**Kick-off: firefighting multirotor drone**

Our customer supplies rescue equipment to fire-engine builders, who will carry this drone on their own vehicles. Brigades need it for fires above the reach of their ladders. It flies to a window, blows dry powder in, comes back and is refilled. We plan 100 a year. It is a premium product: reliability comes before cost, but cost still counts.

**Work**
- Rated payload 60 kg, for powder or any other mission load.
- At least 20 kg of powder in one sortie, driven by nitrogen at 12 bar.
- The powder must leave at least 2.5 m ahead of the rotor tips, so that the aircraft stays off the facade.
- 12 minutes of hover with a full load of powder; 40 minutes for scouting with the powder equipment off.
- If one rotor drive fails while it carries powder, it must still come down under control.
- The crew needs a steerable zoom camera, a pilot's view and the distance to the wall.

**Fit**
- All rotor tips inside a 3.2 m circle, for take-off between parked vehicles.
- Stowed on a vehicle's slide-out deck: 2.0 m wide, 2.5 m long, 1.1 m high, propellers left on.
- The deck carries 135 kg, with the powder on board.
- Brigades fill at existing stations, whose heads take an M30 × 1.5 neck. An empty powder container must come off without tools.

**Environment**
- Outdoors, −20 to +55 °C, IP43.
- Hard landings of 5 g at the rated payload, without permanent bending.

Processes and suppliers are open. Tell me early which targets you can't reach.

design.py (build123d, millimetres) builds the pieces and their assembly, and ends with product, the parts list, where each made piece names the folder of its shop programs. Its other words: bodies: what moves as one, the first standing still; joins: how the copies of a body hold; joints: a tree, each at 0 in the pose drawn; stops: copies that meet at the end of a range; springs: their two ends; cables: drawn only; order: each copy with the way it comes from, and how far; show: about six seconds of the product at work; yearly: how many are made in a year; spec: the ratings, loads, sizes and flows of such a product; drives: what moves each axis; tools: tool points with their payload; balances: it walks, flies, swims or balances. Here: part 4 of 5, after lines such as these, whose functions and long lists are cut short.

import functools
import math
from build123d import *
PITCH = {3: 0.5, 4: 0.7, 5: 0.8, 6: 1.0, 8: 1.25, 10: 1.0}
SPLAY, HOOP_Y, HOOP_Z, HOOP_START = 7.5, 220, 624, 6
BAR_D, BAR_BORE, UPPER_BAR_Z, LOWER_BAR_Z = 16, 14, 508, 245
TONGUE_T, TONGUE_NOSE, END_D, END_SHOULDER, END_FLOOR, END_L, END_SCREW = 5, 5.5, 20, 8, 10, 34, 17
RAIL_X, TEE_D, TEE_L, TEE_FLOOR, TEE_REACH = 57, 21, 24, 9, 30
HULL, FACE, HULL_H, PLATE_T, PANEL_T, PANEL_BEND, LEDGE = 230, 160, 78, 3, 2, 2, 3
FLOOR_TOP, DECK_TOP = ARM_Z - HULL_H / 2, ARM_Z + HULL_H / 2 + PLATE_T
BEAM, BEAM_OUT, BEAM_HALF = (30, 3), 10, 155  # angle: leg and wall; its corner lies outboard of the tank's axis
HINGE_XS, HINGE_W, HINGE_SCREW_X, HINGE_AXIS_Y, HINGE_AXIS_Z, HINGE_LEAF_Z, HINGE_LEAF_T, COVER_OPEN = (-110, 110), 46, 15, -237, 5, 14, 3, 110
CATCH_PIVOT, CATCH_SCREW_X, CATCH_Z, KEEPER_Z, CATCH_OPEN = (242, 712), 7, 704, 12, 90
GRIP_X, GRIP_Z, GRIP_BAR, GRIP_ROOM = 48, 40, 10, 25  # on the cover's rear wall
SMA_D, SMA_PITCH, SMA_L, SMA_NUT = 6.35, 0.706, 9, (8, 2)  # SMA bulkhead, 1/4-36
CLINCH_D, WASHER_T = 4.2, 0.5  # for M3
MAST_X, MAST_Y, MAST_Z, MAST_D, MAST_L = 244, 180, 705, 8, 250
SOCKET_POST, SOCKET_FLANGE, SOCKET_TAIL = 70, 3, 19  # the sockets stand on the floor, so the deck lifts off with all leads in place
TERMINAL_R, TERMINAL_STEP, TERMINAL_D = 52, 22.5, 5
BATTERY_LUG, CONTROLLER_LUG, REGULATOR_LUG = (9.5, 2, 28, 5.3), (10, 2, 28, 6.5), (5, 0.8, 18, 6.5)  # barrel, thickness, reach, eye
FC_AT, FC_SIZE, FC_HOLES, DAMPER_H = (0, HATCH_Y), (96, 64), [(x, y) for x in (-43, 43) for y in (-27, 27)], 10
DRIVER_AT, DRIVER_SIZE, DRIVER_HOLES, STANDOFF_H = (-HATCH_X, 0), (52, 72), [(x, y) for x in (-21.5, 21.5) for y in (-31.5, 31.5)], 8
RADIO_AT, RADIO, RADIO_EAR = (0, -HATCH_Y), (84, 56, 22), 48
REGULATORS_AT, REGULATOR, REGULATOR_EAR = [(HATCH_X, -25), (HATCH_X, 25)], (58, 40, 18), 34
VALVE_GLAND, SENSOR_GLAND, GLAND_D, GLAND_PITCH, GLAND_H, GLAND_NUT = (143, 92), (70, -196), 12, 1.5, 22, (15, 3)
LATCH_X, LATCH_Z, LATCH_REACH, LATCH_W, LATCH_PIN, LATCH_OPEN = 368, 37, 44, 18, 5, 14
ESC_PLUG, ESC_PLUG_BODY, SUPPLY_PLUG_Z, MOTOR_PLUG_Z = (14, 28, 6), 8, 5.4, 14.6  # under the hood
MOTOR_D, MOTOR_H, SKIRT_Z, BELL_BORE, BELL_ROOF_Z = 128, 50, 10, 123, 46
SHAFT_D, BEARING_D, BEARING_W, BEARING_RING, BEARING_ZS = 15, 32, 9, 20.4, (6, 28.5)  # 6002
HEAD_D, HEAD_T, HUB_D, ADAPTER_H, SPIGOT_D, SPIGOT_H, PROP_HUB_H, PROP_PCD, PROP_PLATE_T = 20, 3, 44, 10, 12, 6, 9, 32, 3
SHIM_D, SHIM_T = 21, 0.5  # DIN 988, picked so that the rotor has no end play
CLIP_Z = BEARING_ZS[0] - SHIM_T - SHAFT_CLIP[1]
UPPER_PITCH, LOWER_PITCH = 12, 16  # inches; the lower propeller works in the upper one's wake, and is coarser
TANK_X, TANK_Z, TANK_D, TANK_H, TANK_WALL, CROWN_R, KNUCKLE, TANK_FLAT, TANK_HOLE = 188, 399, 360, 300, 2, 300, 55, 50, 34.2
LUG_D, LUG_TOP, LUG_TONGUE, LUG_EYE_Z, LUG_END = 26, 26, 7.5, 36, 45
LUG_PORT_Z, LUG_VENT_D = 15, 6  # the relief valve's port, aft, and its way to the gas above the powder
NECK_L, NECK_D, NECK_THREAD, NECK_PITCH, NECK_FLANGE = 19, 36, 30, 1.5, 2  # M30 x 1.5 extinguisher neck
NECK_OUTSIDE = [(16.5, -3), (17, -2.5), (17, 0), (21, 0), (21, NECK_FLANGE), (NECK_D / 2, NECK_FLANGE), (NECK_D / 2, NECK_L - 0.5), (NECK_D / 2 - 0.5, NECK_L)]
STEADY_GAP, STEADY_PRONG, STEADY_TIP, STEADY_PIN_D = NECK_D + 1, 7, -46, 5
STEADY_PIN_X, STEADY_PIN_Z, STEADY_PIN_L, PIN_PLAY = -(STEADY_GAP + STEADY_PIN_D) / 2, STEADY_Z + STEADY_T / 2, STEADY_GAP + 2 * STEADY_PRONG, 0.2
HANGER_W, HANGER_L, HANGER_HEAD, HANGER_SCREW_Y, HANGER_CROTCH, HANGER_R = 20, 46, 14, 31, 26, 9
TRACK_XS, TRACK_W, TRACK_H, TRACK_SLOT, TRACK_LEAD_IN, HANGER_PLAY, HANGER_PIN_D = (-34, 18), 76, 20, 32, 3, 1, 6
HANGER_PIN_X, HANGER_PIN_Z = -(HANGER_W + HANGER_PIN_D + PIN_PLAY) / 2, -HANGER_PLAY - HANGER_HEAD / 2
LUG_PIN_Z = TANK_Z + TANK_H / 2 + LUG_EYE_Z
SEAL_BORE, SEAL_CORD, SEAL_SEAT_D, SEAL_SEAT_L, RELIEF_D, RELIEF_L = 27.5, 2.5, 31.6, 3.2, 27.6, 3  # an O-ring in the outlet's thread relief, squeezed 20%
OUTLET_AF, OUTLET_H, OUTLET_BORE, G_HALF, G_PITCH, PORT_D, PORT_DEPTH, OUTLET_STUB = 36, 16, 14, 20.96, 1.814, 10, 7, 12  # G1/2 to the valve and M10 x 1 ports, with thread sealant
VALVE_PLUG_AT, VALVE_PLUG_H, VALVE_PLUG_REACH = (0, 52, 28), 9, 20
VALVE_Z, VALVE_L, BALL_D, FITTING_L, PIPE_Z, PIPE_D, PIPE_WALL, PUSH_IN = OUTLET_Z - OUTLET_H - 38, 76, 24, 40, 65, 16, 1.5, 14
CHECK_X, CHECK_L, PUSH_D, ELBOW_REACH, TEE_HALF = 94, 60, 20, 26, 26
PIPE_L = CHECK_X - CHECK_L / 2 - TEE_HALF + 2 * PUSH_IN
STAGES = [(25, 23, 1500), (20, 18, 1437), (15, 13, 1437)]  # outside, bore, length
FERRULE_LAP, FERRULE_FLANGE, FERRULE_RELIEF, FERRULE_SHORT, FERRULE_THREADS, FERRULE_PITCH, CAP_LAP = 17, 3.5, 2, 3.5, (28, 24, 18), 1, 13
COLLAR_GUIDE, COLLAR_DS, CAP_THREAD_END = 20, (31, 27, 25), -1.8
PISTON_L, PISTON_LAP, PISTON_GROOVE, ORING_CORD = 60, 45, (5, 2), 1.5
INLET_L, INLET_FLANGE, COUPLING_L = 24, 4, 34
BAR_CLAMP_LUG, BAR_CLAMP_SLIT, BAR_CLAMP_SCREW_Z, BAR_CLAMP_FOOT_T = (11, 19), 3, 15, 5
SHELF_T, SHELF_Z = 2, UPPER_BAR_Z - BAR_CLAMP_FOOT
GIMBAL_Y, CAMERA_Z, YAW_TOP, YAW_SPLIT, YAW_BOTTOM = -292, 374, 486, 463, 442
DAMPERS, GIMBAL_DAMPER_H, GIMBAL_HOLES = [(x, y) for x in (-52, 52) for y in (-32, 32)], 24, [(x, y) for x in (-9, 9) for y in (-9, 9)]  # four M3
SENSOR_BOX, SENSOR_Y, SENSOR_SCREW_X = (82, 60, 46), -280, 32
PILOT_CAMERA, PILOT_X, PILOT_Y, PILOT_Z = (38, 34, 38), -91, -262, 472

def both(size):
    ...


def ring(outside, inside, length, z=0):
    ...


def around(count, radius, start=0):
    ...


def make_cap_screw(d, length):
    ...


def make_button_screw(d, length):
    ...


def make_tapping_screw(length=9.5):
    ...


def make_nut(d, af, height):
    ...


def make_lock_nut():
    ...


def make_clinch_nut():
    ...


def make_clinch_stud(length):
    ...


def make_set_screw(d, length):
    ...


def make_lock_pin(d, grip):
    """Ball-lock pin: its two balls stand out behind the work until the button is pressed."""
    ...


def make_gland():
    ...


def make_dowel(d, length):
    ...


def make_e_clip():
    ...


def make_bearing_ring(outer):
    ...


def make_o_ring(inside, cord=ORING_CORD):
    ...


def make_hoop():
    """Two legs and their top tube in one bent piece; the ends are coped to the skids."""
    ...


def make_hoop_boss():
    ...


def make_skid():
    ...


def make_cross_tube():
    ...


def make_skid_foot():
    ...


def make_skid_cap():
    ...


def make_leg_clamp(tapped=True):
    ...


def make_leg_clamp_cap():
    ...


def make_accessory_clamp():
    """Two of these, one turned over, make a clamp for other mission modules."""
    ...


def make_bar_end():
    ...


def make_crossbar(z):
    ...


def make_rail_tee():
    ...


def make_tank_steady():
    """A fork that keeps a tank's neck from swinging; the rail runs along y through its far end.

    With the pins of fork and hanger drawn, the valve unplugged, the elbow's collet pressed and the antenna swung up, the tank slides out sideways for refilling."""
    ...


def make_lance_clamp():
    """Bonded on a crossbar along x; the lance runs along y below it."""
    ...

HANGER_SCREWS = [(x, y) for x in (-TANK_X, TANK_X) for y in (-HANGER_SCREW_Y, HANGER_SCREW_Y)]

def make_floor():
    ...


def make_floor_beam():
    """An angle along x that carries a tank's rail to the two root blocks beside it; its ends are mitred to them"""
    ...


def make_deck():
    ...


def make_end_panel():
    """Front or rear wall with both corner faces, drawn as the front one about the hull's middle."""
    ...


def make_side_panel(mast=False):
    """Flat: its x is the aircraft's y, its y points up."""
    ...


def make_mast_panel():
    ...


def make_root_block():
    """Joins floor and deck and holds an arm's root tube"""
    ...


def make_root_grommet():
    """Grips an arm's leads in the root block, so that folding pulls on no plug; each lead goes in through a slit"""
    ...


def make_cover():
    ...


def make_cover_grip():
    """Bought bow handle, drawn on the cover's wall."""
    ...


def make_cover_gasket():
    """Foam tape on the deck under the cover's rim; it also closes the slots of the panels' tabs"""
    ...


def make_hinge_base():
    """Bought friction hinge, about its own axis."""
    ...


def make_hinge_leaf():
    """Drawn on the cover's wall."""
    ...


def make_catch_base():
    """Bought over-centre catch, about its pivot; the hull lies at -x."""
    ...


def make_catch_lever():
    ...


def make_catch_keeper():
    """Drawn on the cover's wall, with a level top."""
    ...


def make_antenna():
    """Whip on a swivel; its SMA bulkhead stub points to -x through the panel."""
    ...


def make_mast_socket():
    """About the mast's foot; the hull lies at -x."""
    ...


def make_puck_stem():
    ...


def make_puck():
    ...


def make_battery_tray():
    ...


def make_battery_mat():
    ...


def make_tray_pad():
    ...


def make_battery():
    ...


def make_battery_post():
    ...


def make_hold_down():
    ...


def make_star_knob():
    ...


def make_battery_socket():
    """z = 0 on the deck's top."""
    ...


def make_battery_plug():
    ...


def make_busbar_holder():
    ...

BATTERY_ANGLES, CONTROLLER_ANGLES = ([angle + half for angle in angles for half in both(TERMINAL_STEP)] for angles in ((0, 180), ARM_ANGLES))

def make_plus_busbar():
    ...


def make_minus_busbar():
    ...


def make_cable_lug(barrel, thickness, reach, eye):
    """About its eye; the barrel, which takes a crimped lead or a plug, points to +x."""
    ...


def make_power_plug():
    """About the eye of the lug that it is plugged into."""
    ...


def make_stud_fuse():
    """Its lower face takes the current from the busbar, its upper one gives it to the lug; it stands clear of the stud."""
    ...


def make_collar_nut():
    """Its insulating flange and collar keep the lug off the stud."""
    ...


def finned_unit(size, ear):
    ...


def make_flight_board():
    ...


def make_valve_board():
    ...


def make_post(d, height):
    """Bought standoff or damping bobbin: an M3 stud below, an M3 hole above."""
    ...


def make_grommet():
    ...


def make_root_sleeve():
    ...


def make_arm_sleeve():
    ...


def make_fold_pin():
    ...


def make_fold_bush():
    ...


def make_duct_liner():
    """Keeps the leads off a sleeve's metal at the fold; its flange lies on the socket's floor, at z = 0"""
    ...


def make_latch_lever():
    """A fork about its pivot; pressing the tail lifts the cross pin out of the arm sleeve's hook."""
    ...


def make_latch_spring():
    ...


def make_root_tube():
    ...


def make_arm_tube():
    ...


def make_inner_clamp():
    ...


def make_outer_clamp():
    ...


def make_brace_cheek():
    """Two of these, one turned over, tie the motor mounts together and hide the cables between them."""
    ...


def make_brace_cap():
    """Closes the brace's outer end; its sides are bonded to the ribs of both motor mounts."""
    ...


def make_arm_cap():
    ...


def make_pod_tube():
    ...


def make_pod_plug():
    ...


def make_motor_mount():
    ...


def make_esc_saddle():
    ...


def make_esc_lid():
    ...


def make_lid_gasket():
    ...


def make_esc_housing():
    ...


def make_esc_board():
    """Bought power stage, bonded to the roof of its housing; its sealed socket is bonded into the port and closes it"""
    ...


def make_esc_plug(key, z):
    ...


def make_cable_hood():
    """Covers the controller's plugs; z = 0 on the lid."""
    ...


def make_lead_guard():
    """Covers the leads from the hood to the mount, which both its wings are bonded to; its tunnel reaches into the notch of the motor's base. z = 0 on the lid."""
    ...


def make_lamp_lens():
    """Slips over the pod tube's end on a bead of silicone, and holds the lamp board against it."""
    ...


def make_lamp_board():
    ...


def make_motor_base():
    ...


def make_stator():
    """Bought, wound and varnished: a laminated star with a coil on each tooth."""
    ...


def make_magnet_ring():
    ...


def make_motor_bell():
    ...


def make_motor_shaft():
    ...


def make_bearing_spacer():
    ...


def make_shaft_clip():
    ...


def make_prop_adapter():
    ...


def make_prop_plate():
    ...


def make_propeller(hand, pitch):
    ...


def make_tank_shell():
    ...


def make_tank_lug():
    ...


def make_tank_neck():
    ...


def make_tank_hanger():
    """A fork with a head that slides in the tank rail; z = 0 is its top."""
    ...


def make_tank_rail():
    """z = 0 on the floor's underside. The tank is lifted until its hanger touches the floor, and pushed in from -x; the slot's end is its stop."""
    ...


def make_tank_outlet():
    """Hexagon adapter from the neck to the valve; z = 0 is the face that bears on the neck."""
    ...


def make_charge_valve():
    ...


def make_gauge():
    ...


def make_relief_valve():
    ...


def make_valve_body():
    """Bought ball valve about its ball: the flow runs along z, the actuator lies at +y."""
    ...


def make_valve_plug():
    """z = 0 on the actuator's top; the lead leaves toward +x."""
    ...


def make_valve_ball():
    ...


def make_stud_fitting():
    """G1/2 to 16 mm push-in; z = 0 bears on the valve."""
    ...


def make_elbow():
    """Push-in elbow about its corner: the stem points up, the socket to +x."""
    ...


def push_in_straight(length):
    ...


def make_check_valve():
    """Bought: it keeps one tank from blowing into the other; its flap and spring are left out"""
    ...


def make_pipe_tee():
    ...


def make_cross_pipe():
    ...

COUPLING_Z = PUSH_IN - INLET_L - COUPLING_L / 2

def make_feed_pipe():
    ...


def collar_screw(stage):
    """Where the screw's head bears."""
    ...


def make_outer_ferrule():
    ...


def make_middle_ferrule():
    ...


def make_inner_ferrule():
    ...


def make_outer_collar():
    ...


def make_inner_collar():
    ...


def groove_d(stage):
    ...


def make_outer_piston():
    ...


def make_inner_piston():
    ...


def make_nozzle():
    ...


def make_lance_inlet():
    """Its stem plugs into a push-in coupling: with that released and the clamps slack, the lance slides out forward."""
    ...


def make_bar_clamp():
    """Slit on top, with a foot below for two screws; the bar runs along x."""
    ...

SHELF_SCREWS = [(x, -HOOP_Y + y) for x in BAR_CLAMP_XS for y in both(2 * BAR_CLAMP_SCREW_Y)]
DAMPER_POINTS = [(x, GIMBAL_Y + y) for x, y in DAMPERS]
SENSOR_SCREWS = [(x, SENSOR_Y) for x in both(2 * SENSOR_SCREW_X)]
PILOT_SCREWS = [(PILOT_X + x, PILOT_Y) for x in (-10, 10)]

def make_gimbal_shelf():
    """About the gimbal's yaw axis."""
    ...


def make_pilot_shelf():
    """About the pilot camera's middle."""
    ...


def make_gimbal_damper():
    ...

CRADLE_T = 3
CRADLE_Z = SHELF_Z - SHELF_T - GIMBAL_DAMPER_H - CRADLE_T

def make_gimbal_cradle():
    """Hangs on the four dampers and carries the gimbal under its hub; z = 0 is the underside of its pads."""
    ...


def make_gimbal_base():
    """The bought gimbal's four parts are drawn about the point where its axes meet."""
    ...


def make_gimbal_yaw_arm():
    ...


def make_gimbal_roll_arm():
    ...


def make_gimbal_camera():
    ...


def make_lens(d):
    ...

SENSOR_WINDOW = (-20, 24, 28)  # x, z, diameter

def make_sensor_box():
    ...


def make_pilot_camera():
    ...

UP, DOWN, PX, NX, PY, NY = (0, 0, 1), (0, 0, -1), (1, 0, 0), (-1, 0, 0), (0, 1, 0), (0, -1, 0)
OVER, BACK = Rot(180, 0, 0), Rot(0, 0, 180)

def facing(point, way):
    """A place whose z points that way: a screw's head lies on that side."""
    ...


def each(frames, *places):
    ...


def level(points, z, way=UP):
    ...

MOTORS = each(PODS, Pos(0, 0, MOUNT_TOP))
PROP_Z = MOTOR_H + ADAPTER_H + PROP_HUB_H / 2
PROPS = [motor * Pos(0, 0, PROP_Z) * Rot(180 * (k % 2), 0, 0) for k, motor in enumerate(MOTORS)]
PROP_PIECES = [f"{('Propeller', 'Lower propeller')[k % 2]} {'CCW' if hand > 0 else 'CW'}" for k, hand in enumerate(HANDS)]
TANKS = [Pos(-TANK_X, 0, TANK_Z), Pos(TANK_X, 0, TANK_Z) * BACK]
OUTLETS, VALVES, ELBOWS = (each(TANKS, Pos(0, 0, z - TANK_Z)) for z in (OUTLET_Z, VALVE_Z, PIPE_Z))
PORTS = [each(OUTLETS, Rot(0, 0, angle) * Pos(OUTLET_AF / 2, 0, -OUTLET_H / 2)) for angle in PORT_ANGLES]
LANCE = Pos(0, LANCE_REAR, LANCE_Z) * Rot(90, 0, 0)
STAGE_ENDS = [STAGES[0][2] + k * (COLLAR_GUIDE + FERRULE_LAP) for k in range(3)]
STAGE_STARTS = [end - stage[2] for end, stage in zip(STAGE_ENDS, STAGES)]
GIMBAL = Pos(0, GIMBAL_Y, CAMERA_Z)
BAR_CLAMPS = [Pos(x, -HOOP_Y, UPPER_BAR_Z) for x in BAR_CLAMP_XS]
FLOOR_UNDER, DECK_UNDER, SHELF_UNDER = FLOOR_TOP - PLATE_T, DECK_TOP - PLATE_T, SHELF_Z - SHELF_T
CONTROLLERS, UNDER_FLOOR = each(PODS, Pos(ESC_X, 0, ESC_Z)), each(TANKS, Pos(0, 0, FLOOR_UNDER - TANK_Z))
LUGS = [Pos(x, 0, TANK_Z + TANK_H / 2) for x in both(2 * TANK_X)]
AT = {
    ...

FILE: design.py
    "Shaft clip": each(MOTORS, Pos(0, 0, CLIP_Z)),
    "Propeller adapter": each(MOTORS, Pos(0, 0, MOTOR_H)),
    **{name: [place for place, piece in zip(PROPS, PROP_PIECES) if piece == name] for name in PROP_PIECES},
    "Propeller plate": each(MOTORS, Pos(0, 0, PROP_Z + PROP_HUB_H / 2)),
    "Propeller screw, thread lock": each(MOTORS, *level(around(4, PROP_PCD / 2), PROP_Z + PROP_HUB_H / 2 + PROP_PLATE_T)),
    # tanks, plumbing and lance
    "Tank shell": each(TANKS, Pos(), OVER),
    "Tank lug": LUGS,
    "Tank neck": each(TANKS, Pos(0, 0, -TANK_H / 2) * OVER),
    "Tank rail": UNDER_FLOOR,
    "Tank hanger": each(UNDER_FLOOR, Pos(0, 0, -HANGER_PLAY)),
    "Hanger pin": each(UNDER_FLOOR, facing((HANGER_PIN_X, TRACK_W / 2, HANGER_PIN_Z), PY)),
    "Hanger screw, thread lock": level(HANGER_SCREWS, FLOOR_TOP + BEAM[1]),
    "Hanger bolt": each(TANKS, facing((HANGER_W / 2, 0, LUG_PIN_Z - TANK_Z), PX)),
    "Neck seal": each(OUTLETS, Pos(0, 0, RELIEF_L / 2)),
    "Tank outlet": OUTLETS,
    "Charge valve": PORTS[0],
    "Pressure gauge": PORTS[1],
    "Relief valve": each(LUGS, Pos(0, LUG_D / 2, LUG_PORT_Z) * Rot(0, 0, 90)),
    "Valve body": VALVES,
    "Valve ball": VALVES,
    "Valve plug": each(VALVES, Pos(*VALVE_PLUG_AT)),
    "Stud fitting": each(VALVES, Pos(0, 0, -VALVE_L / 2)),
    "Elbow": ELBOWS,
    "Check valve": each(ELBOWS, facing((TANK_X - CHECK_X, 0, 0), PX)),
    "Cross pipe": each(ELBOWS, *[facing((x, 0, 0), PX) for x in (ELBOW_REACH - PUSH_IN, TANK_X - TEE_HALF + PUSH_IN - PIPE_L)]),
    "Pipe tee": [Pos(0, 0, PIPE_Z)],
    "Feed pipe": [Pos(0, 0, PIPE_Z)],
    "Lance inlet": [LANCE],
    "Lance coupling": [LANCE * Pos(0, 0, COUPLING_Z)],
    "Outer lance tube": [LANCE],
    "Middle lance tube": [LANCE * Pos(0, 0, STAGE_STARTS[1])],

    "Inner lance tube": [LANCE * Pos(0, 0, STAGE_STARTS[2])],
    **{f"{name} ferrule": [LANCE * Pos(0, 0, end)] for name, end in zip(("Outer", "Middle", "Inner"), STAGE_ENDS)},
    "Outer collar": [LANCE * Pos(0, 0, STAGE_ENDS[0])],
    "Inner collar": [LANCE * Pos(0, 0, STAGE_ENDS[1])],
    "Collar screw": [LANCE * Pos(0, 0, STAGE_ENDS[k]) * facing(collar_screw(k), PX) for k in (0, 1)],
    "Outer piston": [LANCE * Pos(0, 0, STAGE_STARTS[1])],
    "Inner piston": [LANCE * Pos(0, 0, STAGE_STARTS[2])],
    "Outer piston ring": [LANCE * Pos(0, 0, STAGE_STARTS[1] + PISTON_LAP - PISTON_L + PISTON_GROOVE[0] + PISTON_GROOVE[1] / 2)],
    "Inner piston ring": [LANCE * Pos(0, 0, STAGE_STARTS[2] + PISTON_LAP - PISTON_L + PISTON_GROOVE[0] + PISTON_GROOVE[1] / 2)],
    "Nozzle": [LANCE * Pos(0, 0, STAGE_ENDS[2])],
    # camera and sensors
    "Bar clamp": BAR_CLAMPS,
    "Bar clamp screw": each(BAR_CLAMPS, facing((0, -BAR_CLAMP_LUG[0] / 2, BAR_CLAMP_SCREW_Z), NY)),
    "Gimbal shelf": [Pos(0, GIMBAL_Y, SHELF_UNDER)],
    "Pilot camera shelf": [Pos(PILOT_X, PILOT_Y, SHELF_UNDER)],
    "Shelf screw, thread lock": level(SHELF_SCREWS, SHELF_UNDER, DOWN),
    "Lidar and laser sight": [Pos(0, SENSOR_Y, SHELF_Z)],
    "Lidar window": [facing((SENSOR_WINDOW[0], SENSOR_Y - SENSOR_BOX[1] / 2 + 4, SHELF_Z + SENSOR_WINDOW[1]), NY)],
    "Lidar screw, thread lock": level(SENSOR_SCREWS, SHELF_UNDER, DOWN),
    "Pilot camera": [Pos(PILOT_X, PILOT_Y, PILOT_Z)],
    "Pilot camera screw, thread lock": level(PILOT_SCREWS, SHELF_Z),
    "Gimbal damper": level(DAMPER_POINTS, CRADLE_Z + CRADLE_T),
    "Damper screw, thread lock": level(DAMPER_POINTS, CRADLE_Z, DOWN) + level(DAMPER_POINTS, SHELF_Z),
    "Gimbal cradle": [Pos(0, GIMBAL_Y, CRADLE_Z)],
    "Gimbal screw": level([(x, GIMBAL_Y + y) for x, y in GIMBAL_HOLES], YAW_TOP + CRADLE_T),
    "Gimbal base": [GIMBAL],
    "Gimbal yaw arm": [GIMBAL],
    "Gimbal roll arm": [GIMBAL],
    "Gimbal camera": [GIMBAL],
    "Camera lens": [GIMBAL * facing((0, -47, 0), NY)],
}


def copies(name, piece):
    return [place * piece for place in AT[name]]


if __name__ == "__main__":
    assembly = Compound(children=[
        *copies("Skid", make_skid()),  # Skid
        *copies("Cross tube", make_cross_tube()),  # Cross tube
        *copies("Hoop", make_hoop()),  # Hoop
        *copies("Hoop boss", make_hoop_boss()),  # Hoop boss
        *copies("Skid foot", make_skid_foot()),  # Skid foot
        *copies("Skid cap", make_skid_cap()),  # Skid cap
        *copies("Leg clamp", make_leg_clamp()),  # Leg clamp
        *copies("Leg clamp cap", make_leg_clamp_cap()),  # Leg clamp cap
        *copies("Leg clamp screw", make_button_screw(4, 14)),  # Leg clamp screw
        *copies("Leg clamp ear screw", make_cap_screw(3, 10)),  # Leg clamp ear screw
        *copies("Accessory clamp", make_accessory_clamp()),  # Accessory clamp
        *copies("Accessory spacer", ring(6, 3.2, TONGUE_T)),  # Accessory spacer
        *copies("Accessory tab screw", make_button_screw(3, 14)),  # Accessory tab screw
        *copies("Accessory ear screw", make_cap_screw(3, 10)),  # Accessory ear screw
        *copies("Upper crossbar", make_crossbar(UPPER_BAR_Z)),  # Upper crossbar
        *copies("Lower crossbar", make_crossbar(LOWER_BAR_Z)),  # Lower crossbar
        *copies("Bar end", make_bar_end()),  # Bar end
        *copies("Bar end screw", make_button_screw(3, 4)),  # Bar end screw
        *copies("Rail tee", make_rail_tee()),  # Rail tee
        *copies("Rail", ring(BAR_D, BAR_BORE, 2 * (HOOP_Y - TEE_FLOOR - 1))),  # Rail
        *copies("Tank steady", make_tank_steady()),  # Tank steady
        *copies("Steady pin", make_lock_pin(STEADY_PIN_D, STEADY_PIN_L)),  # Steady pin
        *copies("Lance clamp", make_lance_clamp()),  # Lance clamp
        *copies("Lance clamp screw", make_cap_screw(4, 14)),  # Lance clamp screw
        *copies("Floor", make_floor()),  # Floor
        *copies("Hoop screw, thread lock", make_cap_screw(6, 16)),  # Hoop screw, thread lock
        *copies("Root block", make_root_block()),  # Root block
        *copies("Floor screw, thread lock", make_button_screw(6, 12)),  # Floor screw, thread lock
        *copies("Floor beam", make_floor_beam()),  # Floor beam
        *copies("End panel", make_end_panel()),  # End panel
        *copies("Side panel", make_side_panel()),  # Side panel
        *copies("Mast panel", make_mast_panel()),  # Mast panel
        *copies("Deck", make_deck()),  # Deck
        *copies("Deck screw, thread lock", make_button_screw(6, 12)),  # Deck screw, thread lock
        *copies("Cover gasket", make_cover_gasket()),  # Cover gasket
        *copies("Cover", make_cover()),  # Cover
        *copies("Cover grip", make_cover_grip()),  # Cover grip
        *copies("Cover hinge base", make_hinge_base()),  # Cover hinge base
        *copies("Cover hinge leaf", make_hinge_leaf()),  # Cover hinge leaf
        *copies("Hinge screw", make_button_screw(3, 8)),  # Hinge screw
        *copies("Cover washer", ring(7, 3.2, WASHER_T)),  # Cover washer
        *copies("Cover screw", make_button_screw(3, 6)),  # Cover screw
        *copies("Catch base", make_catch_base()),  # Catch base
        *copies("Catch lever", make_catch_lever()),  # Catch lever
        *copies("Catch keeper", make_catch_keeper()),  # Catch keeper
        *copies("Catch screw", make_button_screw(3, 10)),  # Catch screw
        *copies("Catch nut", make_clinch_nut()),  # Catch nut
        *copies("Antenna", make_antenna()),  # Antenna
        *copies("Antenna nut", make_nut(SMA_D, *SMA_NUT)),  # Antenna nut
        *copies("Mast socket", make_mast_socket()),  # Mast socket
        *copies("Mast screw", make_tapping_screw()),  # Mast screw
        *copies("Mast", ring(MAST_D, MAST_D - 2, MAST_L)),  # Mast
        *copies("Puck stem", make_puck_stem()),  # Puck stem
        *copies("Satellite receiver", make_puck()),  # Satellite receiver
        *copies("Battery tray", make_battery_tray()),  # Battery tray
        *copies("Tray pad", make_tray_pad()),  # Tray pad
        *copies("Battery mat", make_battery_mat()),  # Battery mat
        *copies("Battery", make_battery()),  # Battery
        *copies("Battery post", make_battery_post()),  # Battery post
        *copies("Post screw, thread lock", make_cap_screw(6, 16)),  # Post screw, thread lock
        *copies("Hold-down plate", make_hold_down()),  # Hold-down plate
        *copies("Star knob", make_star_knob()),  # Star knob
        *copies("Battery socket", make_battery_socket()),  # Battery socket
        *copies("Battery plug", make_battery_plug()),  # Battery plug
        *copies("Socket post", make_post(5.5, SOCKET_POST)),  # Socket post
        *copies("Socket screw", make_button_screw(3, 6)),  # Socket screw
        *copies("Busbar holder", make_busbar_holder()),  # Busbar holder
        *copies("Plus busbar", make_plus_busbar()),  # Plus busbar
        *copies("Minus busbar", make_minus_busbar()),  # Minus busbar
        *copies("Terminal stud", make_clinch_stud(12)),  # Terminal stud
        *copies("Fuse stud", make_clinch_stud(20)),  # Fuse stud
        *copies("Controller fuse", make_stud_fuse()),  # Controller fuse
        *copies("Regulator fuse", make_stud_fuse()),  # Regulator fuse
        *copies("Battery lug", make_cable_lug(*BATTERY_LUG)),  # Battery lug
        *copies("Controller lug", make_cable_lug(*CONTROLLER_LUG)),  # Controller lug
        *copies("Controller plug", make_power_plug()),  # Controller plug
        *copies("Regulator lug", make_cable_lug(*REGULATOR_LUG)),  # Regulator lug
        *copies("Terminal nut", make_lock_nut()),  # Terminal nut
        *copies("Collar nut", make_collar_nut()),  # Collar nut
        *copies("Holder screw", make_tapping_screw()),  # Holder screw
        *copies("Busbar screw", make_tapping_screw()),  # Busbar screw
        *copies("Board damper", make_post(8, DAMPER_H)),  # Board damper
        *copies("Board standoff", make_post(5.5, STANDOFF_H)),  # Board standoff
        *copies("Flight control board", make_flight_board()),  # Flight control board
        *copies("Valve driver board", make_valve_board()),  # Valve driver board
        *copies("Board screw", make_button_screw(3, 6)),  # Board screw
        *copies("Radio unit", finned_unit(RADIO, RADIO_EAR)),  # Radio unit
        *copies("Regulator", finned_unit(REGULATOR, REGULATOR_EAR)),  # Regulator
        *copies("Unit screw, thread lock", make_button_screw(3, 5)),  # Unit screw, thread lock
        *copies("Cable gland", make_gland()),  # Cable gland
        *copies("Gland nut", make_nut(GLAND_D, *GLAND_NUT)),  # Gland nut
        *copies("Mast grommet", make_grommet()),  # Mast grommet
        *copies("Root tube", make_root_tube()),  # Root tube
        *copies("Root peg screw", make_cap_screw(5, 10)),  # Root peg screw
        *copies("Root grommet", make_root_grommet()),  # Root grommet
        *copies("Root sleeve", make_root_sleeve()),  # Root sleeve
        *copies("Root lock screw", make_button_screw(4, 5)),  # Root lock screw
        *copies("Root clamp screw", make_cap_screw(4, 14)),  # Root clamp screw
        *copies("Fold bush", make_fold_bush()),  # Fold bush
        *copies("Duct liner", make_duct_liner()),  # Duct liner
        *copies("Fold pin", make_fold_pin()),  # Fold pin
        *copies("Fold pin clip", make_e_clip()),  # Fold pin clip
        *copies("Latch lever", make_latch_lever()),  # Latch lever
        *copies("Latch pin", make_dowel(LATCH_PIN, LATCH_W)),  # Latch pin
        *copies("Latch spring", make_latch_spring()),  # Latch spring
        *copies("Arm sleeve", make_arm_sleeve()),  # Arm sleeve
        *copies("Arm lock screw", make_button_screw(4, 5)),  # Arm lock screw
        *copies("Arm clamp screw", make_cap_screw(4, 14)),  # Arm clamp screw
        *copies("Arm tube", make_arm_tube()),  # Arm tube
        *copies("Arm cap", make_arm_cap()),  # Arm cap
        *copies("Inner clamp", make_inner_clamp()),  # Inner clamp
        *copies("Inner peg screw", make_button_screw(4, 5)),  # Inner peg screw
        *copies("Inner clamp screw", make_cap_screw(4, 14)),  # Inner clamp screw
        *copies("Outer clamp", make_outer_clamp()),  # Outer clamp
        *copies("Outer peg screw", make_set_screw(4, 5)),  # Outer peg screw
        *copies("Outer clamp screw", make_cap_screw(4, 14)),  # Outer clamp screw
        *copies("Cross bolt", make_cap_screw(4, 50)),  # Cross bolt
        *copies("Brace cheek", make_brace_cheek()),  # Brace cheek
        *copies("Brace screw", make_button_screw(4, 35)),  # Brace screw
        *copies("Brace cap", make_brace_cap()),  # Brace cap
        *copies("Pod tube", make_pod_tube()),  # Pod tube
        *copies("Pod plug", make_pod_plug()),  # Pod plug
        *copies("Motor mount", make_motor_mount()),  # Motor mount
        *copies("Mount screw", make_button_screw(4, 5)),  # Mount screw
        *copies("Controller saddle", make_esc_saddle()),  # Controller saddle
        *copies("Saddle screw", make_button_screw(5, 10)),  # Saddle screw
        *copies("Controller lid", make_esc_lid()),  # Controller lid
        *copies("Lid gasket", make_lid_gasket()),  # Lid gasket
        *copies("Controller housing", make_esc_housing()),  # Controller housing
        *copies("Speed controller", make_esc_board()),  # Speed controller
        *copies("Supply plug", make_esc_plug(1, SUPPLY_PLUG_Z)),  # Supply plug
        *copies("Motor plug", make_esc_plug(-1, MOTOR_PLUG_Z)),  # Motor plug
        *copies("Controller screw", make_cap_screw(4, 14)),  # Controller screw
        *copies("Cable hood", make_cable_hood()),  # Cable hood
        *copies("Lead guard", make_lead_guard()),  # Lead guard
        *copies("Hood screw", make_tapping_screw(6.5)),  # Hood screw
        *copies("Lamp lens", make_lamp_lens()),  # Lamp lens
        *copies("Lamp board", make_lamp_board()),  # Lamp board
        *copies("Motor base", make_motor_base()),  # Motor base
        *copies("Motor screw, thread lock", make_cap_screw(5, 16)),  # Motor screw, thread lock
        *copies("Stator", make_stator()),  # Stator
        *copies("Bearing outer ring", make_bearing_ring(True)),  # Bearing outer ring
        *copies("Bearing inner ring", make_bearing_ring(False)),  # Bearing inner ring
        *copies("Bearing spacer", make_bearing_spacer()),  # Bearing spacer
        *copies("Motor bell", make_motor_bell()),  # Motor bell
        *copies("Magnet ring", make_magnet_ring()),  # Magnet ring
        *copies("Motor shaft", make_motor_shaft()),  # Motor shaft
        *copies("Shaft shim", ring(SHIM_D, SHAFT_D + 0.1, SHIM_T)),  # Shaft shim
        *copies("Shaft clip", make_shaft_clip()),  # Shaft clip
        *copies("Propeller adapter", make_prop_adapter()),  # Propeller adapter
        *copies("Propeller CW", make_propeller(-1, UPPER_PITCH)),  # Propeller CW
        *copies("Propeller CCW", make_propeller(1, UPPER_PITCH)),  # Propeller CCW
        *copies("Lower propeller CW", make_propeller(-1, LOWER_PITCH)),  # Lower propeller CW
        *copies("Lower propeller CCW", make_propeller(1, LOWER_PITCH)),  # Lower propeller CCW
        *copies("Propeller plate", make_prop_plate()),  # Propeller plate
        *copies("Propeller screw, thread lock", make_button_screw(5, 30)),  # Propeller screw, thread lock
        *copies("Tank shell", make_tank_shell()),  # Tank shell
        *copies("Tank lug", make_tank_lug()),  # Tank lug
        *copies("Tank neck", make_tank_neck()),  # Tank neck
        *copies("Tank rail", make_tank_rail()),  # Tank rail
        *copies("Tank hanger", make_tank_hanger()),  # Tank hanger
        *copies("Hanger pin", make_lock_pin(HANGER_PIN_D, TRACK_W)),  # Hanger pin
        *copies("Hanger screw, thread lock", make_cap_screw(6, 16)),  # Hanger screw, thread lock
        *copies("Hanger bolt", make_button_screw(6, 20)),  # Hanger bolt
        *copies("Neck seal", make_o_ring(SEAL_BORE, SEAL_CORD)),  # Neck seal
        *copies("Tank outlet", make_tank_outlet()),  # Tank outlet
        *copies("Charge valve", make_charge_valve()),  # Charge valve
        *copies("Pressure gauge", make_gauge()),  # Pressure gauge
        *copies("Relief valve", make_relief_valve()),  # Relief valve
        *copies("Valve body", make_valve_body()),  # Valve body
        *copies("Valve ball", make_valve_ball()),  # Valve ball
        *copies("Valve plug", make_valve_plug()),  # Valve plug
        *copies("Stud fitting", make_stud_fitting()),  # Stud fitting
        *copies("Elbow", make_elbow()),  # Elbow
        *copies("Check valve", make_check_valve()),  # Check valve
        *copies("Cross pipe", make_cross_pipe()),  # Cross pipe
        *copies("Pipe tee", make_pipe_tee()),  # Pipe tee
        *copies("Feed pipe", make_feed_pipe()),  # Feed pipe
        *copies("Lance inlet", make_lance_inlet()),  # Lance inlet
        *copies("Lance coupling", push_in_straight(COUPLING_L)),  # Lance coupling
        *copies("Outer lance tube", ring(*STAGES[0])),  # Outer lance tube
        *copies("Middle lance tube", ring(*STAGES[1])),  # Middle lance tube
        *copies("Inner lance tube", ring(*STAGES[2])),  # Inner lance tube
        *copies("Outer ferrule", make_outer_ferrule()),  # Outer ferrule
        *copies("Middle ferrule", make_middle_ferrule()),  # Middle ferrule
        *copies("Inner ferrule", make_inner_ferrule()),  # Inner ferrule
        *copies("Outer collar", make_outer_collar()),  # Outer collar
        *copies("Inner collar", make_inner_collar()),  # Inner collar
        *copies("Collar screw", make_cap_screw(4, 14)),  # Collar screw
        *copies("Outer piston", make_outer_piston()),  # Outer piston
        *copies("Inner piston", make_inner_piston()),  # Inner piston
        *copies("Outer piston ring", make_o_ring(groove_d(0))),  # Outer piston ring
        *copies("Inner piston ring", make_o_ring(groove_d(1))),  # Inner piston ring
        *copies("Nozzle", make_nozzle()),  # Nozzle
        *copies("Bar clamp", make_bar_clamp()),  # Bar clamp
        *copies("Bar clamp screw", make_cap_screw(3, 10)),  # Bar clamp screw
        *copies("Gimbal shelf", make_gimbal_shelf()),  # Gimbal shelf
        *copies("Pilot camera shelf", make_pilot_shelf()),  # Pilot camera shelf
        *copies("Shelf screw, thread lock", make_button_screw(3, 6)),  # Shelf screw, thread lock
        *copies("Lidar and laser sight", make_sensor_box()),  # Lidar and laser sight
        *copies("Lidar window", make_lens(SENSOR_WINDOW[2])),  # Lidar window
        *copies("Lidar screw, thread lock", make_button_screw(3, 6)),  # Lidar screw, thread lock
        *copies("Pilot camera", make_pilot_camera()),  # Pilot camera
        *copies("Pilot camera screw, thread lock", make_button_screw(3, 6)),  # Pilot camera screw, thread lock
        *copies("Gimbal damper", make_gimbal_damper()),  # Gimbal damper
        *copies("Damper screw, thread lock", make_button_screw(3, 6)),  # Damper screw, thread lock
        *copies("Gimbal cradle", make_gimbal_cradle()),  # Gimbal cradle
        *copies("Gimbal screw", make_button_screw(3, 8)),  # Gimbal screw
        *copies("Gimbal base", make_gimbal_base()),  # Gimbal base
        *copies("Gimbal yaw arm", make_gimbal_yaw_arm()),  # Gimbal yaw arm
        *copies("Gimbal roll arm", make_gimbal_roll_arm()),  # Gimbal roll arm
        *copies("Gimbal camera", make_gimbal_camera()),  # Gimbal camera
        *copies("Camera lens", make_lens(46)),  # Camera lens
    ])


# ---------------------------------------------------------------- the product
RED, HULL_RED, TANK_RED, DARK_RED = "#f5141c paint", "#c80f18 paint", "#bc121c paint", "#7c2228 anodised aluminium"
BLACK, GREY, NYLON, CARBON, AMBER, RUBBER = "#2a2a2c paint", "#414144 paint", "#262628 plastic", "#333336 plastic", "#e0a020 plastic", "black rubber"
ANODISED, STAINLESS, BLACK_STEEL = "#2a2a2c anodised aluminium", "stainless steel", "black zinc flake steel"
GIMBAL_UNIT = "three-axis gimbal with 30x zoom camera, direct-drive motors with magnetic encoders, 12 V 15 W"
MOTOR_UNIT = "frameless outrunner motor 112 x 22, 36 slots 42 poles, 100 rpm/V, 53 V 4 kW, 9 kW peak, sensorless"


def made(name, material, finish, **more):
    return {name: {"folder": name.lower().replace(" ", "_").replace("-", "_"), "material": material, "finish": finish, **more}}


def bought(name, what, finish, material=None, grams=None, **more):
    return {name: {"bought": what, "finish": finish, **({"material": material, "grams": grams} if material else {}), **more}}


def tapped(d, start, end, pitch=None):
    return {"male": False, "d": d, "pitch": pitch or PITCH[d], "from": start, "to": end}


def threaded(d, start, end, pitch=None):
    return {**tapped(d, start, end, pitch), "male": True}


def post_threads(height):
    return [threaded(3, (0, 0, 0), (0, 0, -PLATE_T)), tapped(3, (0, 0, height), (0, 0, height - 6))]


def ferrule_thread(stage):
    return [threaded(FERRULE_THREADS[stage], (0, 0, -FERRULE_SHORT), (0, 0, FERRULE_FLANGE + FERRULE_RELIEF - FERRULE_LAP), FERRULE_PITCH)]


def cap_thread(stage):
    return [tapped(FERRULE_THREADS[stage], (0, 0, -CAP_LAP), (0, 0, CAP_THREAD_END), FERRULE_PITCH)]


PORT_THREAD = [threaded(PORT_D, (0, 0, 0), (1 - PORT_DEPTH, 0, 0))]
# All screws in metal are set with thread-locking compound, but for the star knob and those of the lance collars, which are undone in use.
PIECES = {
    **made("Skid", "aluminium 6061-T6", RED),
    **made("Cross tube", "aluminium 6061-T6", RED),
    **made("Hoop", "aluminium 6061-T6", RED),
    **made("Hoop boss", "aluminium 6061-T6", RED),
    **made("Skid foot", "rubber EPDM", RUBBER),
    **bought("Skid cap", "tube end plug for 30 x 4", RUBBER, "rubber EPDM", 7),
    **made("Leg clamp", "aluminium 6061-T6", ANODISED),
    **made("Leg clamp cap", "aluminium 6061-T6", ANODISED),
    **bought("Leg clamp screw", "ISO7380 M4x14", STAINLESS),
    **bought("Leg clamp ear screw", "ISO4762 M3x10", BLACK_STEEL),
    **made("Accessory clamp", "aluminium 6061-T6", ANODISED),
    **bought("Accessory spacer", "spacer sleeve 6 x 3.2 x 5", ANODISED, "aluminium 6061-T6", 0.3),
    **bought("Accessory tab screw", "ISO7380 M3x14", STAINLESS),
    **bought("Accessory ear screw", "ISO4762 M3x10", BLACK_STEEL),
    **bought("Upper crossbar", "carbon fibre tube 16 x 14 x 468", CARBON, "carbon fibre", 35),
    **bought("Lower crossbar", "carbon fibre tube 16 x 14 x 538", CARBON, "carbon fibre", 40),
    **made("Bar end", "aluminium 6061-T6", ANODISED),
    **bought("Bar end screw", "ISO7380 M3x4", STAINLESS),
    **made("Rail tee", "PA12", NYLON),
    **bought("Rail", "carbon fibre tube 16 x 14 x 420", CARBON, "carbon fibre", 31),
    **made("Tank steady", "aluminium 6061-T6", ANODISED),
    **bought("Steady pin", "ball-lock pin 5, grip 51, with lanyard", STAINLESS, "stainless steel 304", 18),
    **made("Lance clamp", "aluminium 6061-T6", ANODISED),
    **bought("Lance clamp screw", "ISO4762 M4x14", BLACK_STEEL),
    **made("Floor", "aluminium 7075-T6", ANODISED),
    **bought("Hoop screw, thread lock", "ISO4762 M6x16", BLACK_STEEL),
    **made("Root block", "aluminium 6061-T6", ANODISED),
    **bought("Floor screw, thread lock", "ISO7380 M6x12", BLACK_STEEL),
    **made("Floor beam", "aluminium 6061-T6", ANODISED),
    **made("End panel", "aluminium 5052-H32", HULL_RED),
    **made("Side panel", "aluminium 5052-H32", HULL_RED),
    **made("Mast panel", "aluminium 5052-H32", HULL_RED),
    **made("Deck", "aluminium 7075-T6", ANODISED),
    **bought("Deck screw, thread lock", "ISO7380 M6x12", BLACK_STEEL),
    **bought("Cover gasket", "self-adhesive EPDM foam tape 8 x 2", RUBBER, "foam", 4),
    **made("Cover", "ASA", "#f00a0e plastic"),
    **bought("Cover grip", "bow handle 96 mm with M3 brass inserts", NYLON, "PA6-GF30", 20, threads=[tapped(3, (x, 0, GRIP_Z), (x, -6, GRIP_Z)) for x in both(2 * GRIP_X)]),
    **bought("Cover hinge base", "friction hinge 46 mm, 2 N m", GREY, "zinc", 22, threads=[tapped(3, (x, 0, -HINGE_AXIS_Z), (x, 0, 2)) for x in both(2 * HINGE_SCREW_X)]),
    **bought("Cover hinge leaf", "friction hinge 46 mm, 2 N m", GREY, "zinc", 18, threads=[tapped(3, (x, 0, HINGE_LEAF_Z), (x, -HINGE_LEAF_T, HINGE_LEAF_Z)) for x in both(2 * HINGE_SCREW_X)]),
    **bought("Hinge screw", "ISO7380 M3x8", BLACK_STEEL),
    **bought("Cover washer", "ISO7089 M3", STAINLESS),
    **bought("Cover screw", "ISO7380 M3x6", BLACK_STEEL),
    **bought("Catch base", "over-centre lever catch 16 mm that stays open or shut", GREY, "stainless steel 304", 12),
    **bought("Catch lever", "over-centre lever catch 16 mm that stays open or shut", GREY, "stainless steel 304", 18),
    **bought("Catch keeper", "keeper for a lever catch", GREY, "stainless steel 304", 10, threads=[tapped(3, (x, 0, KEEPER_Z), (x, -5, KEEPER_Z)) for x in both(2 * CATCH_SCREW_X)]),
    **bought("Catch screw", "ISO7380 M3x10", BLACK_STEEL),
    **bought("Catch nut", "CLINCH M3", STAINLESS),
    **bought("Antenna", "2.4 GHz whip antenna with SMA bulkhead swivel", NYLON, "TPU", 35, threads=[threaded(SMA_D, (0, 0, 0), (-SMA_L, 0, 0), SMA_PITCH)]),
    **bought("Antenna nut", "SMA bulkhead nut 1/4-36", "brass", "brass", 0.5, threads=[tapped(SMA_D, (0, 0, 0), (0, 0, SMA_NUT[1]), SMA_PITCH)]),
    **made("Mast socket", "PA12", NYLON),
    **bought("Mast screw", "TAPPING 2.9x9.5", STAINLESS),
    **bought("Mast", "carbon fibre tube 8 x 6 x 250", "#77787a plastic", "carbon fibre", 9),
    **made("Puck stem", "PA12", NYLON),
    **bought("Satellite receiver", "GNSS receiver with compass, 5 V 0.5 W", NYLON, "ASA", 50),
    **made("Battery tray", "aluminium 5052-H32", ANODISED),
    **bought("Tray pad", "self-adhesive EPDM foam tape 12 x 3", RUBBER, "foam", 0.3),
    **made("Battery mat", "rubber EPDM", RUBBER),
    **bought("Battery", "lithium battery pack 14S 53 V 34 Ah with handle, management, fuse and thermistor", "#30343a plastic", "PC-ABS V0", 7000),
    **made("Battery post", "aluminium 6061-T6", ANODISED),
    **bought("Post screw, thread lock", "ISO4762 M6x16", BLACK_STEEL),
    **made("Hold-down plate", "aluminium 7075-T6", ANODISED),
    **bought("Star knob", "star knob 40 with M6 x 14 stud", NYLON, "PA6-GF30", 22, threads=[threaded(6, (0, 0, 0), (0, 0, -14))]),
    **bought("Battery socket", "keyed anti-spark panel socket, 2 poles, 80 V 200 A, 400 A peak", AMBER, "PA6-GF30 V0", 30),
    **bought("Battery plug", "keyed anti-spark plug, 2 poles, 80 V 200 A, 400 A peak", AMBER, "PA6-GF30 V0", 30),
    **bought("Socket post", "standoff M3 x 70, male and female", "aluminium", "aluminium 6061-T6", 4.5, threads=post_threads(SOCKET_POST)),
    **bought("Socket screw", "ISO7380 M3x6", BLACK_STEEL),
    **made("Busbar holder", "PA12", NYLON),
    **made("Plus busbar", "copper", "tin"),
    **made("Minus busbar", "copper", "tin"),
    **bought("Terminal stud", "STUD M5x12", STAINLESS),
    **bought("Fuse stud", "STUD M5x20", STAINLESS),
    **bought("Controller fuse", "stud fuse 150 A 80 V for M5", "#d8d4c8 plastic", "PPS-GF40", 9),
    **bought("Regulator fuse", "stud fuse 30 A 80 V for M5", "#d8d4c8 plastic", "PPS-GF40", 8),
    **bought("Battery lug", "crimp cable lug 25 mm2, M5", "tin", "copper", 8),
    **bought("Controller lug", "bolt-on socket for a 7 mm power plug, keyed plus or minus", "tin", "copper", 8),
    **bought("Controller plug", "single-pole 7 mm power plug for 16 mm2, keyed plus or minus, 80 V 150 A, 300 A peak", AMBER, "PA6-GF30 V0", 8),
    **bought("Regulator lug", "crimp cable lug 2.5 mm2, M6", "tin", "copper", 1.6),
    **bought("Terminal nut", "ISO7040 M5", STAINLESS),
    **bought("Collar nut", "self-locking M5 nut with insulating flange and collar, for stud fuses", STAINLESS, "stainless steel 304", 1.8, threads=[tapped(TERMINAL_D, (0, 0, 0), (0, 0, 6))]),
    **bought("Holder screw", "TAPPING 2.9x9.5", STAINLESS),
    **bought("Busbar screw", "TAPPING 2.9x9.5", STAINLESS),
    **bought("Board damper", "damping bobbin 8 x 10, M3 male and female", RUBBER, "steel and rubber", 2, threads=post_threads(DAMPER_H)),
    **bought("Board standoff", "standoff M3 x 8, male and female", "brass", "brass", 1.5, threads=post_threads(STANDOFF_H)),
    **made("Flight control board", "FR4", "green"),
    **made("Valve driver board", "FR4", "green"),
    **bought("Board screw", "ISO7380 M3x6", BLACK_STEEL),
    **bought("Radio unit", "2.4 GHz control and video radio unit, 12 V 10 W, outside antennas", BLACK, "aluminium 6061-T6", 160),
    **bought("Regulator", "DC-DC regulator 36-75 V to 12 V 5 A with fuse", "aluminium", "aluminium 6061-T6", 80),
    **bought("Unit screw, thread lock", "ISO7380 M3x5", BLACK_STEEL),
    **bought("Cable gland", "GLAND M12", NYLON),
    **bought("Gland nut", "gland lock nut M12 x 1.5", NYLON, "PA6", 0.3, threads=[tapped(GLAND_D, (0, 0, 0), (0, 0, GLAND_NUT[1]), GLAND_PITCH)]),
    **bought("Mast grommet", "cable grommet 6 x 3", RUBBER, "rubber EPDM", 0.3),
    **bought("Root tube", "carbon fibre tube 50 x 46 x 183", CARBON, "carbon fibre", 86),
    **bought("Root peg screw", "ISO4762 M5x10", BLACK_STEEL),
    **made("Root grommet", "rubber EPDM", RUBBER),
    **made("Root sleeve", "aluminium 7075-T6", ANODISED),
    **bought("Root lock screw", "ISO7380 M4x5", STAINLESS),
    **bought("Root clamp screw", "ISO4762 M4x14", BLACK_STEEL),
    **bought("Fold bush", "flanged plain bush 8 x 10 x 9.5, solid bronze with PTFE", "bronze", "phosphor bronze", 3),
    **made("Duct liner", "PA12", NYLON),
    **made("Fold pin", "stainless steel 420", STAINLESS),
    **bought("Fold pin clip", "DIN6799 6", STAINLESS),
    **made("Latch lever", "aluminium 6061-T6", "#c8323c anodised aluminium"),
    **bought("Latch pin", "hardened dowel pin ISO 8734 5 x 18", STAINLESS, "stainless steel 420", 2.7),
    **made("Latch spring", "stainless steel 304", STAINLESS),
    **made("Arm sleeve", "aluminium 7075-T6", ANODISED),
    **bought("Arm lock screw", "ISO7380 M4x5", STAINLESS),
    **bought("Arm clamp screw", "ISO4762 M4x14", BLACK_STEEL),
    **bought("Arm tube", "carbon fibre tube 50 x 46 x 480", CARBON, "carbon fibre", 225),
    **made("Arm cap", "PA12", NYLON),
    **made("Inner clamp", "aluminium 6061-T6", ANODISED),
    **bought("Inner peg screw", "ISO7380 M4x5", STAINLESS),
    **bought("Inner clamp screw", "ISO4762 M4x14", BLACK_STEEL),
    **made("Outer clamp", "aluminium 6061-T6", ANODISED),
    **bought("Outer peg screw", "ISO4026 M4x5", BLACK_STEEL),
    **bought("Outer clamp screw", "ISO4762 M4x14", BLACK_STEEL),
    **bought("Cross bolt", "ISO4762 M4x50", STAINLESS),
    **made("Brace cheek", "aluminium 6063-T6", ANODISED),
    **bought("Brace screw", "ISO7380 M4x35", BLACK_STEEL),
    **made("Brace cap", "ASA", NYLON),
    **made("Pod tube", "aluminium 6061-T6", ANODISED),
    **bought("Pod plug", "tube end plug for 40 x 2", RUBBER, "rubber EPDM", 8),
    **made("Motor mount", "aluminium 6061-T6", ANODISED),
    **bought("Mount screw", "ISO7380 M4x5", STAINLESS),
    **made("Controller saddle", "aluminium 6061-T6", ANODISED),
    **bought("Saddle screw", "ISO7380 M5x10", BLACK_STEEL),
    **made("Controller lid", "aluminium 5052-H32", ANODISED),
    **made("Lid gasket", "foam", RUBBER),
    **made("Controller housing", "aluminium 6061-T6", ANODISED),
    **bought("Speed controller", "sensorless FOC speed controller 14S 63 V 200 A with CAN and PWM inputs, 5 V lamp output and sealed socket", "#1d5a34 plastic", "FR4", 150),
    **bought("Supply plug", "sealed keyed plug, 2 poles 80 V 200 A and 6 signal poles", AMBER, "PA6-GF30 V0", 12),
    **bought("Motor plug", "sealed keyed plug, 3 poles 80 V 200 A", AMBER, "PA6-GF30 V0", 12),
    **bought("Controller screw", "ISO4762 M4x14", BLACK_STEEL),
    **made("Cable hood", "ASA", NYLON),
    **made("Lead guard", "ASA", NYLON),
    **bought("Hood screw", "TAPPING 2.9x6.5", STAINLESS),
    **made("Lamp lens", "PC", "clear"),
    **made("Lamp board", "FR4", "white"),
    **made("Motor base", "aluminium 6061-T6", ANODISED),
    **bought("Motor screw, thread lock", "ISO4762 M5x16", BLACK_STEEL),
    **bought("Stator", MOTOR_UNIT, "copper", "copper", 850),
    **bought("Bearing outer ring", "BEARING 6002", "steel"),
    **bought("Bearing inner ring", "BEARING 6002", "steel"),
    **made("Bearing spacer", "aluminium 6061-T6", "aluminium"),
    **made("Motor bell", "aluminium 6061-T6", ANODISED),
    **bought("Magnet ring", MOTOR_UNIT, "steel", "steel", 290),
    **made("Motor shaft", "stainless steel 420", STAINLESS),
    **bought("Shaft shim", "shim washer DIN 988 15 x 21 x 0.5", STAINLESS, "stainless steel 304", 0.7),
    **bought("Shaft clip", "circlip DIN 471 15 x 1", STAINLESS, "stainless spring steel 301", 0.7, flexible=True),
    **made("Propeller adapter", "aluminium 6061-T6", "aluminium"),
    **bought("Propeller CW", "carbon propeller 36 x 12 in, clockwise", CARBON, "carbon fibre", 230),
    **bought("Propeller CCW", "carbon propeller 36 x 12 in, anticlockwise", CARBON, "carbon fibre", 230),
    **bought("Lower propeller CW", "carbon propeller 36 x 16 in, clockwise", CARBON, "carbon fibre", 230),
    **bought("Lower propeller CCW", "carbon propeller 36 x 16 in, anticlockwise", CARBON, "carbon fibre", 230),
    **made("Propeller plate", "aluminium 7075-T6", ANODISED),
    **bought("Propeller screw, thread lock", "ISO7380 M5x30", STAINLESS),
    **made("Tank shell", "structural steel S355", TANK_RED),
    **made("Tank lug", "mild steel S235", TANK_RED),
    **made("Tank neck", "mild steel S235", TANK_RED, threads=[tapped(NECK_THREAD, (0, 0, NECK_L - SEAL_SEAT_L), (0, 0, NECK_OUTSIDE[0][1]), NECK_PITCH)]),
    **made("Tank rail", "aluminium 6061-T6", ANODISED),

    **made("Tank hanger", "aluminium 7075-T6", ANODISED),
    **bought("Hanger pin", "ball-lock pin 6, grip 76, with lanyard", STAINLESS, "stainless steel 304", 28),
    **bought("Hanger screw, thread lock", "ISO4762 M6x16", BLACK_STEEL),
    **bought("Hanger bolt", "ISO7380 M6x20", BLACK_STEEL),
    **bought("Neck seal", "ORING 27.5x2.5", RUBBER),
    **made("Tank outlet", "brass C360", "brass", threads=[threaded(NECK_THREAD, (0, 0, RELIEF_L), (0, 0, OUTLET_STUB + 2), NECK_PITCH), threaded(G_HALF, (0, 0, -OUTLET_H - 3), (0, 0, -OUTLET_H - OUTLET_STUB), G_PITCH)]),
    **bought("Charge valve", "nitrogen charging valve M10 x 1, 25 bar", GREY, "brass", 40, threads=PORT_THREAD),
    **bought("Pressure gauge", "powder extinguisher gauge with sintered filter M10 x 1, 25 bar", "brass", "brass", 20, threads=PORT_THREAD),
    **bought("Relief valve", "relief valve M10 x 1, 15 bar", "brass", "brass", 15, threads=PORT_THREAD),
    **bought("Valve body", "motorised ball valve G1/2, 16 bar, 12 V 5 W geared actuator with end switches and potentiometer", GREY, "brass", 380, threads=[tapped(G_HALF, (0, 0, s * VALVE_L / 2), (0, 0, s * (VALVE_L / 2 - OUTLET_STUB - 1)), G_PITCH) for s in (-1, 1)]),
    **bought("Valve ball", "motorised ball valve G1/2, 16 bar, 12 V 5 W geared actuator with end switches and potentiometer", "chrome", "stainless steel 304", 40),
    **bought("Valve plug", "sealed push-pull angle plug, 5 poles, 30 V 3 A", NYLON, "TPU", 6),
    **bought("Stud fitting", "push-in stud fitting G1/2 to 16, 16 bar", "chrome", "brass", 70, threads=[threaded(G_HALF, (0, 0, 0), (0, 0, OUTLET_STUB), G_PITCH)]),
    **bought("Elbow", "push-in stem elbow 16, 16 bar", NYLON, "PBT-GF30", 25),
    **bought("Check valve", "push-in non-return valve 16, 16 bar", NYLON, "PBT-GF30", 25),
    **made("Cross pipe", "aluminium 6061-T6", ANODISED),
    **bought("Pipe tee", "push-in tee 16, 16 bar", NYLON, "PBT-GF30", 25),
    **made("Feed pipe", "aluminium 6061-T4", "aluminium"),
    **made("Lance inlet", "aluminium 6061-T6", ANODISED),
    **bought("Lance coupling", "push-in straight coupling 16, 16 bar", NYLON, "PBT-GF30", 15),
    **bought("Outer lance tube", "carbon fibre tube 25 x 23 x 1500", "#54282c plastic", "carbon fibre", 175),
    **bought("Middle lance tube", "carbon fibre tube 20 x 18 x 1437", CARBON, "carbon fibre", 132),
    **bought("Inner lance tube", "carbon fibre tube 15 x 13 x 1437", CARBON, "carbon fibre", 98),
    **made("Outer ferrule", "aluminium 6061-T6", ANODISED, threads=ferrule_thread(0)),
    **made("Middle ferrule", "aluminium 6061-T6", DARK_RED, threads=ferrule_thread(1)),
    **made("Inner ferrule", "aluminium 6061-T6", DARK_RED, threads=ferrule_thread(2)),
    **made("Outer collar", "aluminium 6061-T6", ANODISED, threads=cap_thread(0)),
    **made("Inner collar", "aluminium 6061-T6", DARK_RED, threads=cap_thread(1)),
    **bought("Collar screw", "ISO4762 M4x14", BLACK_STEEL),
    **made("Outer piston", "brass C360", "brass"),
    **made("Inner piston", "brass C360", "brass"),
    **bought("Outer piston ring", "ORING 20.5x1.5", RUBBER),
    **bought("Inner piston ring", "ORING 15.5x1.5", RUBBER),
    **made("Nozzle", "aluminium 6061-T6", DARK_RED, threads=cap_thread(2)),
    **made("Bar clamp", "aluminium 6061-T6", ANODISED),
    **bought("Bar clamp screw", "ISO4762 M3x10", BLACK_STEEL),
    **made("Gimbal shelf", "aluminium 5052-H32", ANODISED),
    **made("Pilot camera shelf", "aluminium 5052-H32", ANODISED),
    **bought("Shelf screw, thread lock", "ISO7380 M3x6", BLACK_STEEL),
    **bought("Lidar and laser sight", "100 m lidar with laser sight, 12 V 6 W", GREY, "aluminium 6061-T6", 220, threads=[tapped(3, (x, 0, 0), (x, 0, 7)) for x in both(2 * SENSOR_SCREW_X)]),
    **bought("Lidar window", "100 m lidar with laser sight, 12 V 6 W", "#15161c plastic", "glass", 4),
    **bought("Lidar screw, thread lock", "ISO7380 M3x6", BLACK_STEEL),
    **bought("Pilot camera", "night pilot camera, 12 V 2 W", GREY, "aluminium 6061-T6", 70, threads=[tapped(3, (x - PILOT_X, 0, SHELF_UNDER - PILOT_Z), (x - PILOT_X, 0, SHELF_UNDER - PILOT_Z - 7)) for x, _ in PILOT_SCREWS]),
    **bought("Pilot camera screw, thread lock", "ISO7380 M3x6", BLACK_STEEL),
    **bought("Gimbal damper", "gimbal damper 16 x 24, M3 both ends", GREY, "steel and rubber", 5, threads=[tapped(3, (0, 0, 0), (0, 0, 6)), tapped(3, (0, 0, GIMBAL_DAMPER_H), (0, 0, GIMBAL_DAMPER_H - 6))]),
    **bought("Damper screw, thread lock", "ISO7380 M3x6", BLACK_STEEL),
    **made("Gimbal cradle", "PA12", NYLON),
    **bought("Gimbal screw", "ISO7380 M3x8", BLACK_STEEL),
    **bought("Gimbal base", GIMBAL_UNIT, GREY, "aluminium 6061-T6", 110, threads=[tapped(3, (x, y, YAW_TOP - CAMERA_Z), (x, y, YAW_TOP - CAMERA_Z - 7)) for x, y in GIMBAL_HOLES]),
    **bought("Gimbal yaw arm", GIMBAL_UNIT, BLACK, "aluminium 6061-T6", 170),
    **bought("Gimbal roll arm", GIMBAL_UNIT, BLACK, "aluminium 6061-T6", 130),
    **bought("Gimbal camera", GIMBAL_UNIT, GREY, "aluminium 6061-T6", 400),
    **bought("Camera lens", GIMBAL_UNIT, "#262c52 plastic", "glass", 12),
}


def of(piece, k=0, among=1):
    """The copies of a piece in the k-th of so many equal shares: one arm's of 4, one pod's of 8."""
    count = len(AT[piece]) // among
    return [f"{piece}-{k * count + i + 1}" for i in range(count)]


def all_of(pieces, k=0, among=1):
    return [copy for piece in pieces for copy in of(piece, k, among)]


def place_of(copy):
    piece, _, number = copy.rpartition("-")
    return AT[piece][int(number) - 1]


def point(frame, *xyz):
    return [round(v, 3) for v in (frame * Pos(*xyz)).position]


def way_of(frame, way):
    return [round(v, 5) for v in (frame * Pos(*way)).position - frame.position]


def propeller(k):
    return f"{PROP_PIECES[k]}-{PROP_PIECES[:k + 1].count(PROP_PIECES[k])}"


ARM_NAMES = ["front left", "front right", "rear right", "rear left"]
ROTOR_NAMES = [f"{arm} {end} rotor" for arm in ARM_NAMES for end in ("upper", "lower")]
ARM_PIECES = ["Arm sleeve", "Arm lock screw", "Arm clamp screw", "Arm tube", "Arm cap", "Fold pin", "Fold pin clip", "Inner clamp", "Inner clamp screw", "Outer clamp", "Outer clamp screw",
              "Cross bolt", "Brace cheek", "Brace screw", "Brace cap", "Pod tube", "Pod plug", "Motor mount", "Mount screw", "Controller saddle", "Saddle screw", "Controller lid",
              "Controller housing", "Speed controller", "Controller screw", "Cable hood", "Hood screw", "Lamp lens", "Lamp board", "Motor base", "Motor screw, thread lock", "Stator", "Bearing outer ring",
              "Inner peg screw", "Outer peg screw", "Lid gasket", "Supply plug", "Motor plug", "Lead guard"]
ROTOR_PIECES = ["Motor bell", "Magnet ring", "Motor shaft", "Bearing inner ring", "Bearing spacer", "Shaft shim", "Shaft clip", "Propeller adapter", "Propeller plate", "Propeller screw, thread lock"]
BODIES = {
    "frame": ["Floor-1"],
    **{f"{arm} arm": all_of(ARM_PIECES, k, 4) + of("Duct liner", k, 4)[1:] for k, arm in enumerate(ARM_NAMES)},
    **{f"{arm} latch": all_of(["Latch lever", "Latch pin"], k, 4) for k, arm in enumerate(ARM_NAMES)},
    **{rotor: all_of(ROTOR_PIECES, k, 8) + [propeller(k)] for k, rotor in enumerate(ROTOR_NAMES)},
    "cover": all_of(["Cover", "Cover grip", "Cover hinge leaf", "Cover washer", "Cover screw", "Catch keeper"]),
    "right catch": ["Catch lever-1"],
    "left catch": ["Catch lever-2"],
    "gimbal yaw": ["Gimbal yaw arm-1"],
    "gimbal roll": ["Gimbal roll arm-1"],
    "gimbal pitch": ["Gimbal camera-1", "Camera lens-1"],
    "left valve": ["Valve ball-1"],
    "right valve": ["Valve ball-2"],
    "lance middle": all_of(["Middle lance tube", "Outer piston", "Outer piston ring", "Middle ferrule", "Inner collar"]) + ["Collar screw-2"],
    "lance inner": all_of(["Inner lance tube", "Inner piston", "Inner piston ring", "Inner ferrule", "Nozzle"]),
}


def joined(piece, host, how):
    """Each copy of a piece to the copy of the host that has the same share."""
    return [[copy, f"{host}-{k * len(AT[host]) // len(AT[piece]) + 1}", how] for k, copy in enumerate(of(piece))]


def crossed(pieces, hosts, how):
    return [[a, b, how] for a in pieces for b in hosts]


PLUS_STUDS, MINUS_STUDS = of("Terminal stud")[:len(BATTERY_ANGLES)] + of("Fuse stud"), of("Terminal stud")[len(BATTERY_ANGLES):]
JOINS = [
    *crossed(all_of(["Hoop", "Cross tube"]), of("Skid"), "weld"), *joined("Hoop boss", "Hoop", "weld"),  # TIG, in a jig
    ["Tank lug-1", "Tank shell-1", "weld"], ["Tank lug-2", "Tank shell-3", "weld"], ["Tank neck-1", "Tank shell-2", "weld"], ["Tank neck-2", "Tank shell-4", "weld"],  # MAG, pressure tested
    ["Tank shell-1", "Tank shell-2", "weld"], ["Tank shell-3", "Tank shell-4", "weld"],
    *joined("Skid foot", "Skid", "press"), *joined("Skid cap", "Skid", "press"), *joined("Pod plug", "Pod tube", "press"),
    *joined("Mast grommet", "Mast panel", "press"),  # its rubber barb springs out behind the panel
    *crossed(of("Catch nut", 0, 2), ["Mast panel-1"], "press"), *crossed(of("Catch nut", 1, 2), ["Side panel-1"], "press"), *joined("Cover gasket", "Deck", "glue"), *joined("Tray pad", "Battery tray", "glue"),
    *crossed(PLUS_STUDS, ["Plus busbar-1"], "press"), *crossed(MINUS_STUDS, ["Minus busbar-1"], "press"),
    *[[f"{half}-{k + 1}", f"Hoop-{1 + k // 4}", "clamp"] for half in ("Leg clamp", "Leg clamp cap") for k in range(6)], *crossed(of("Accessory clamp"), ["Hoop-1"], "clamp"),
    *[[end, bar, "glue"] for k, bar in enumerate(all_of(["Upper crossbar", "Lower crossbar"])) for end in of("Bar end", k, 3)],
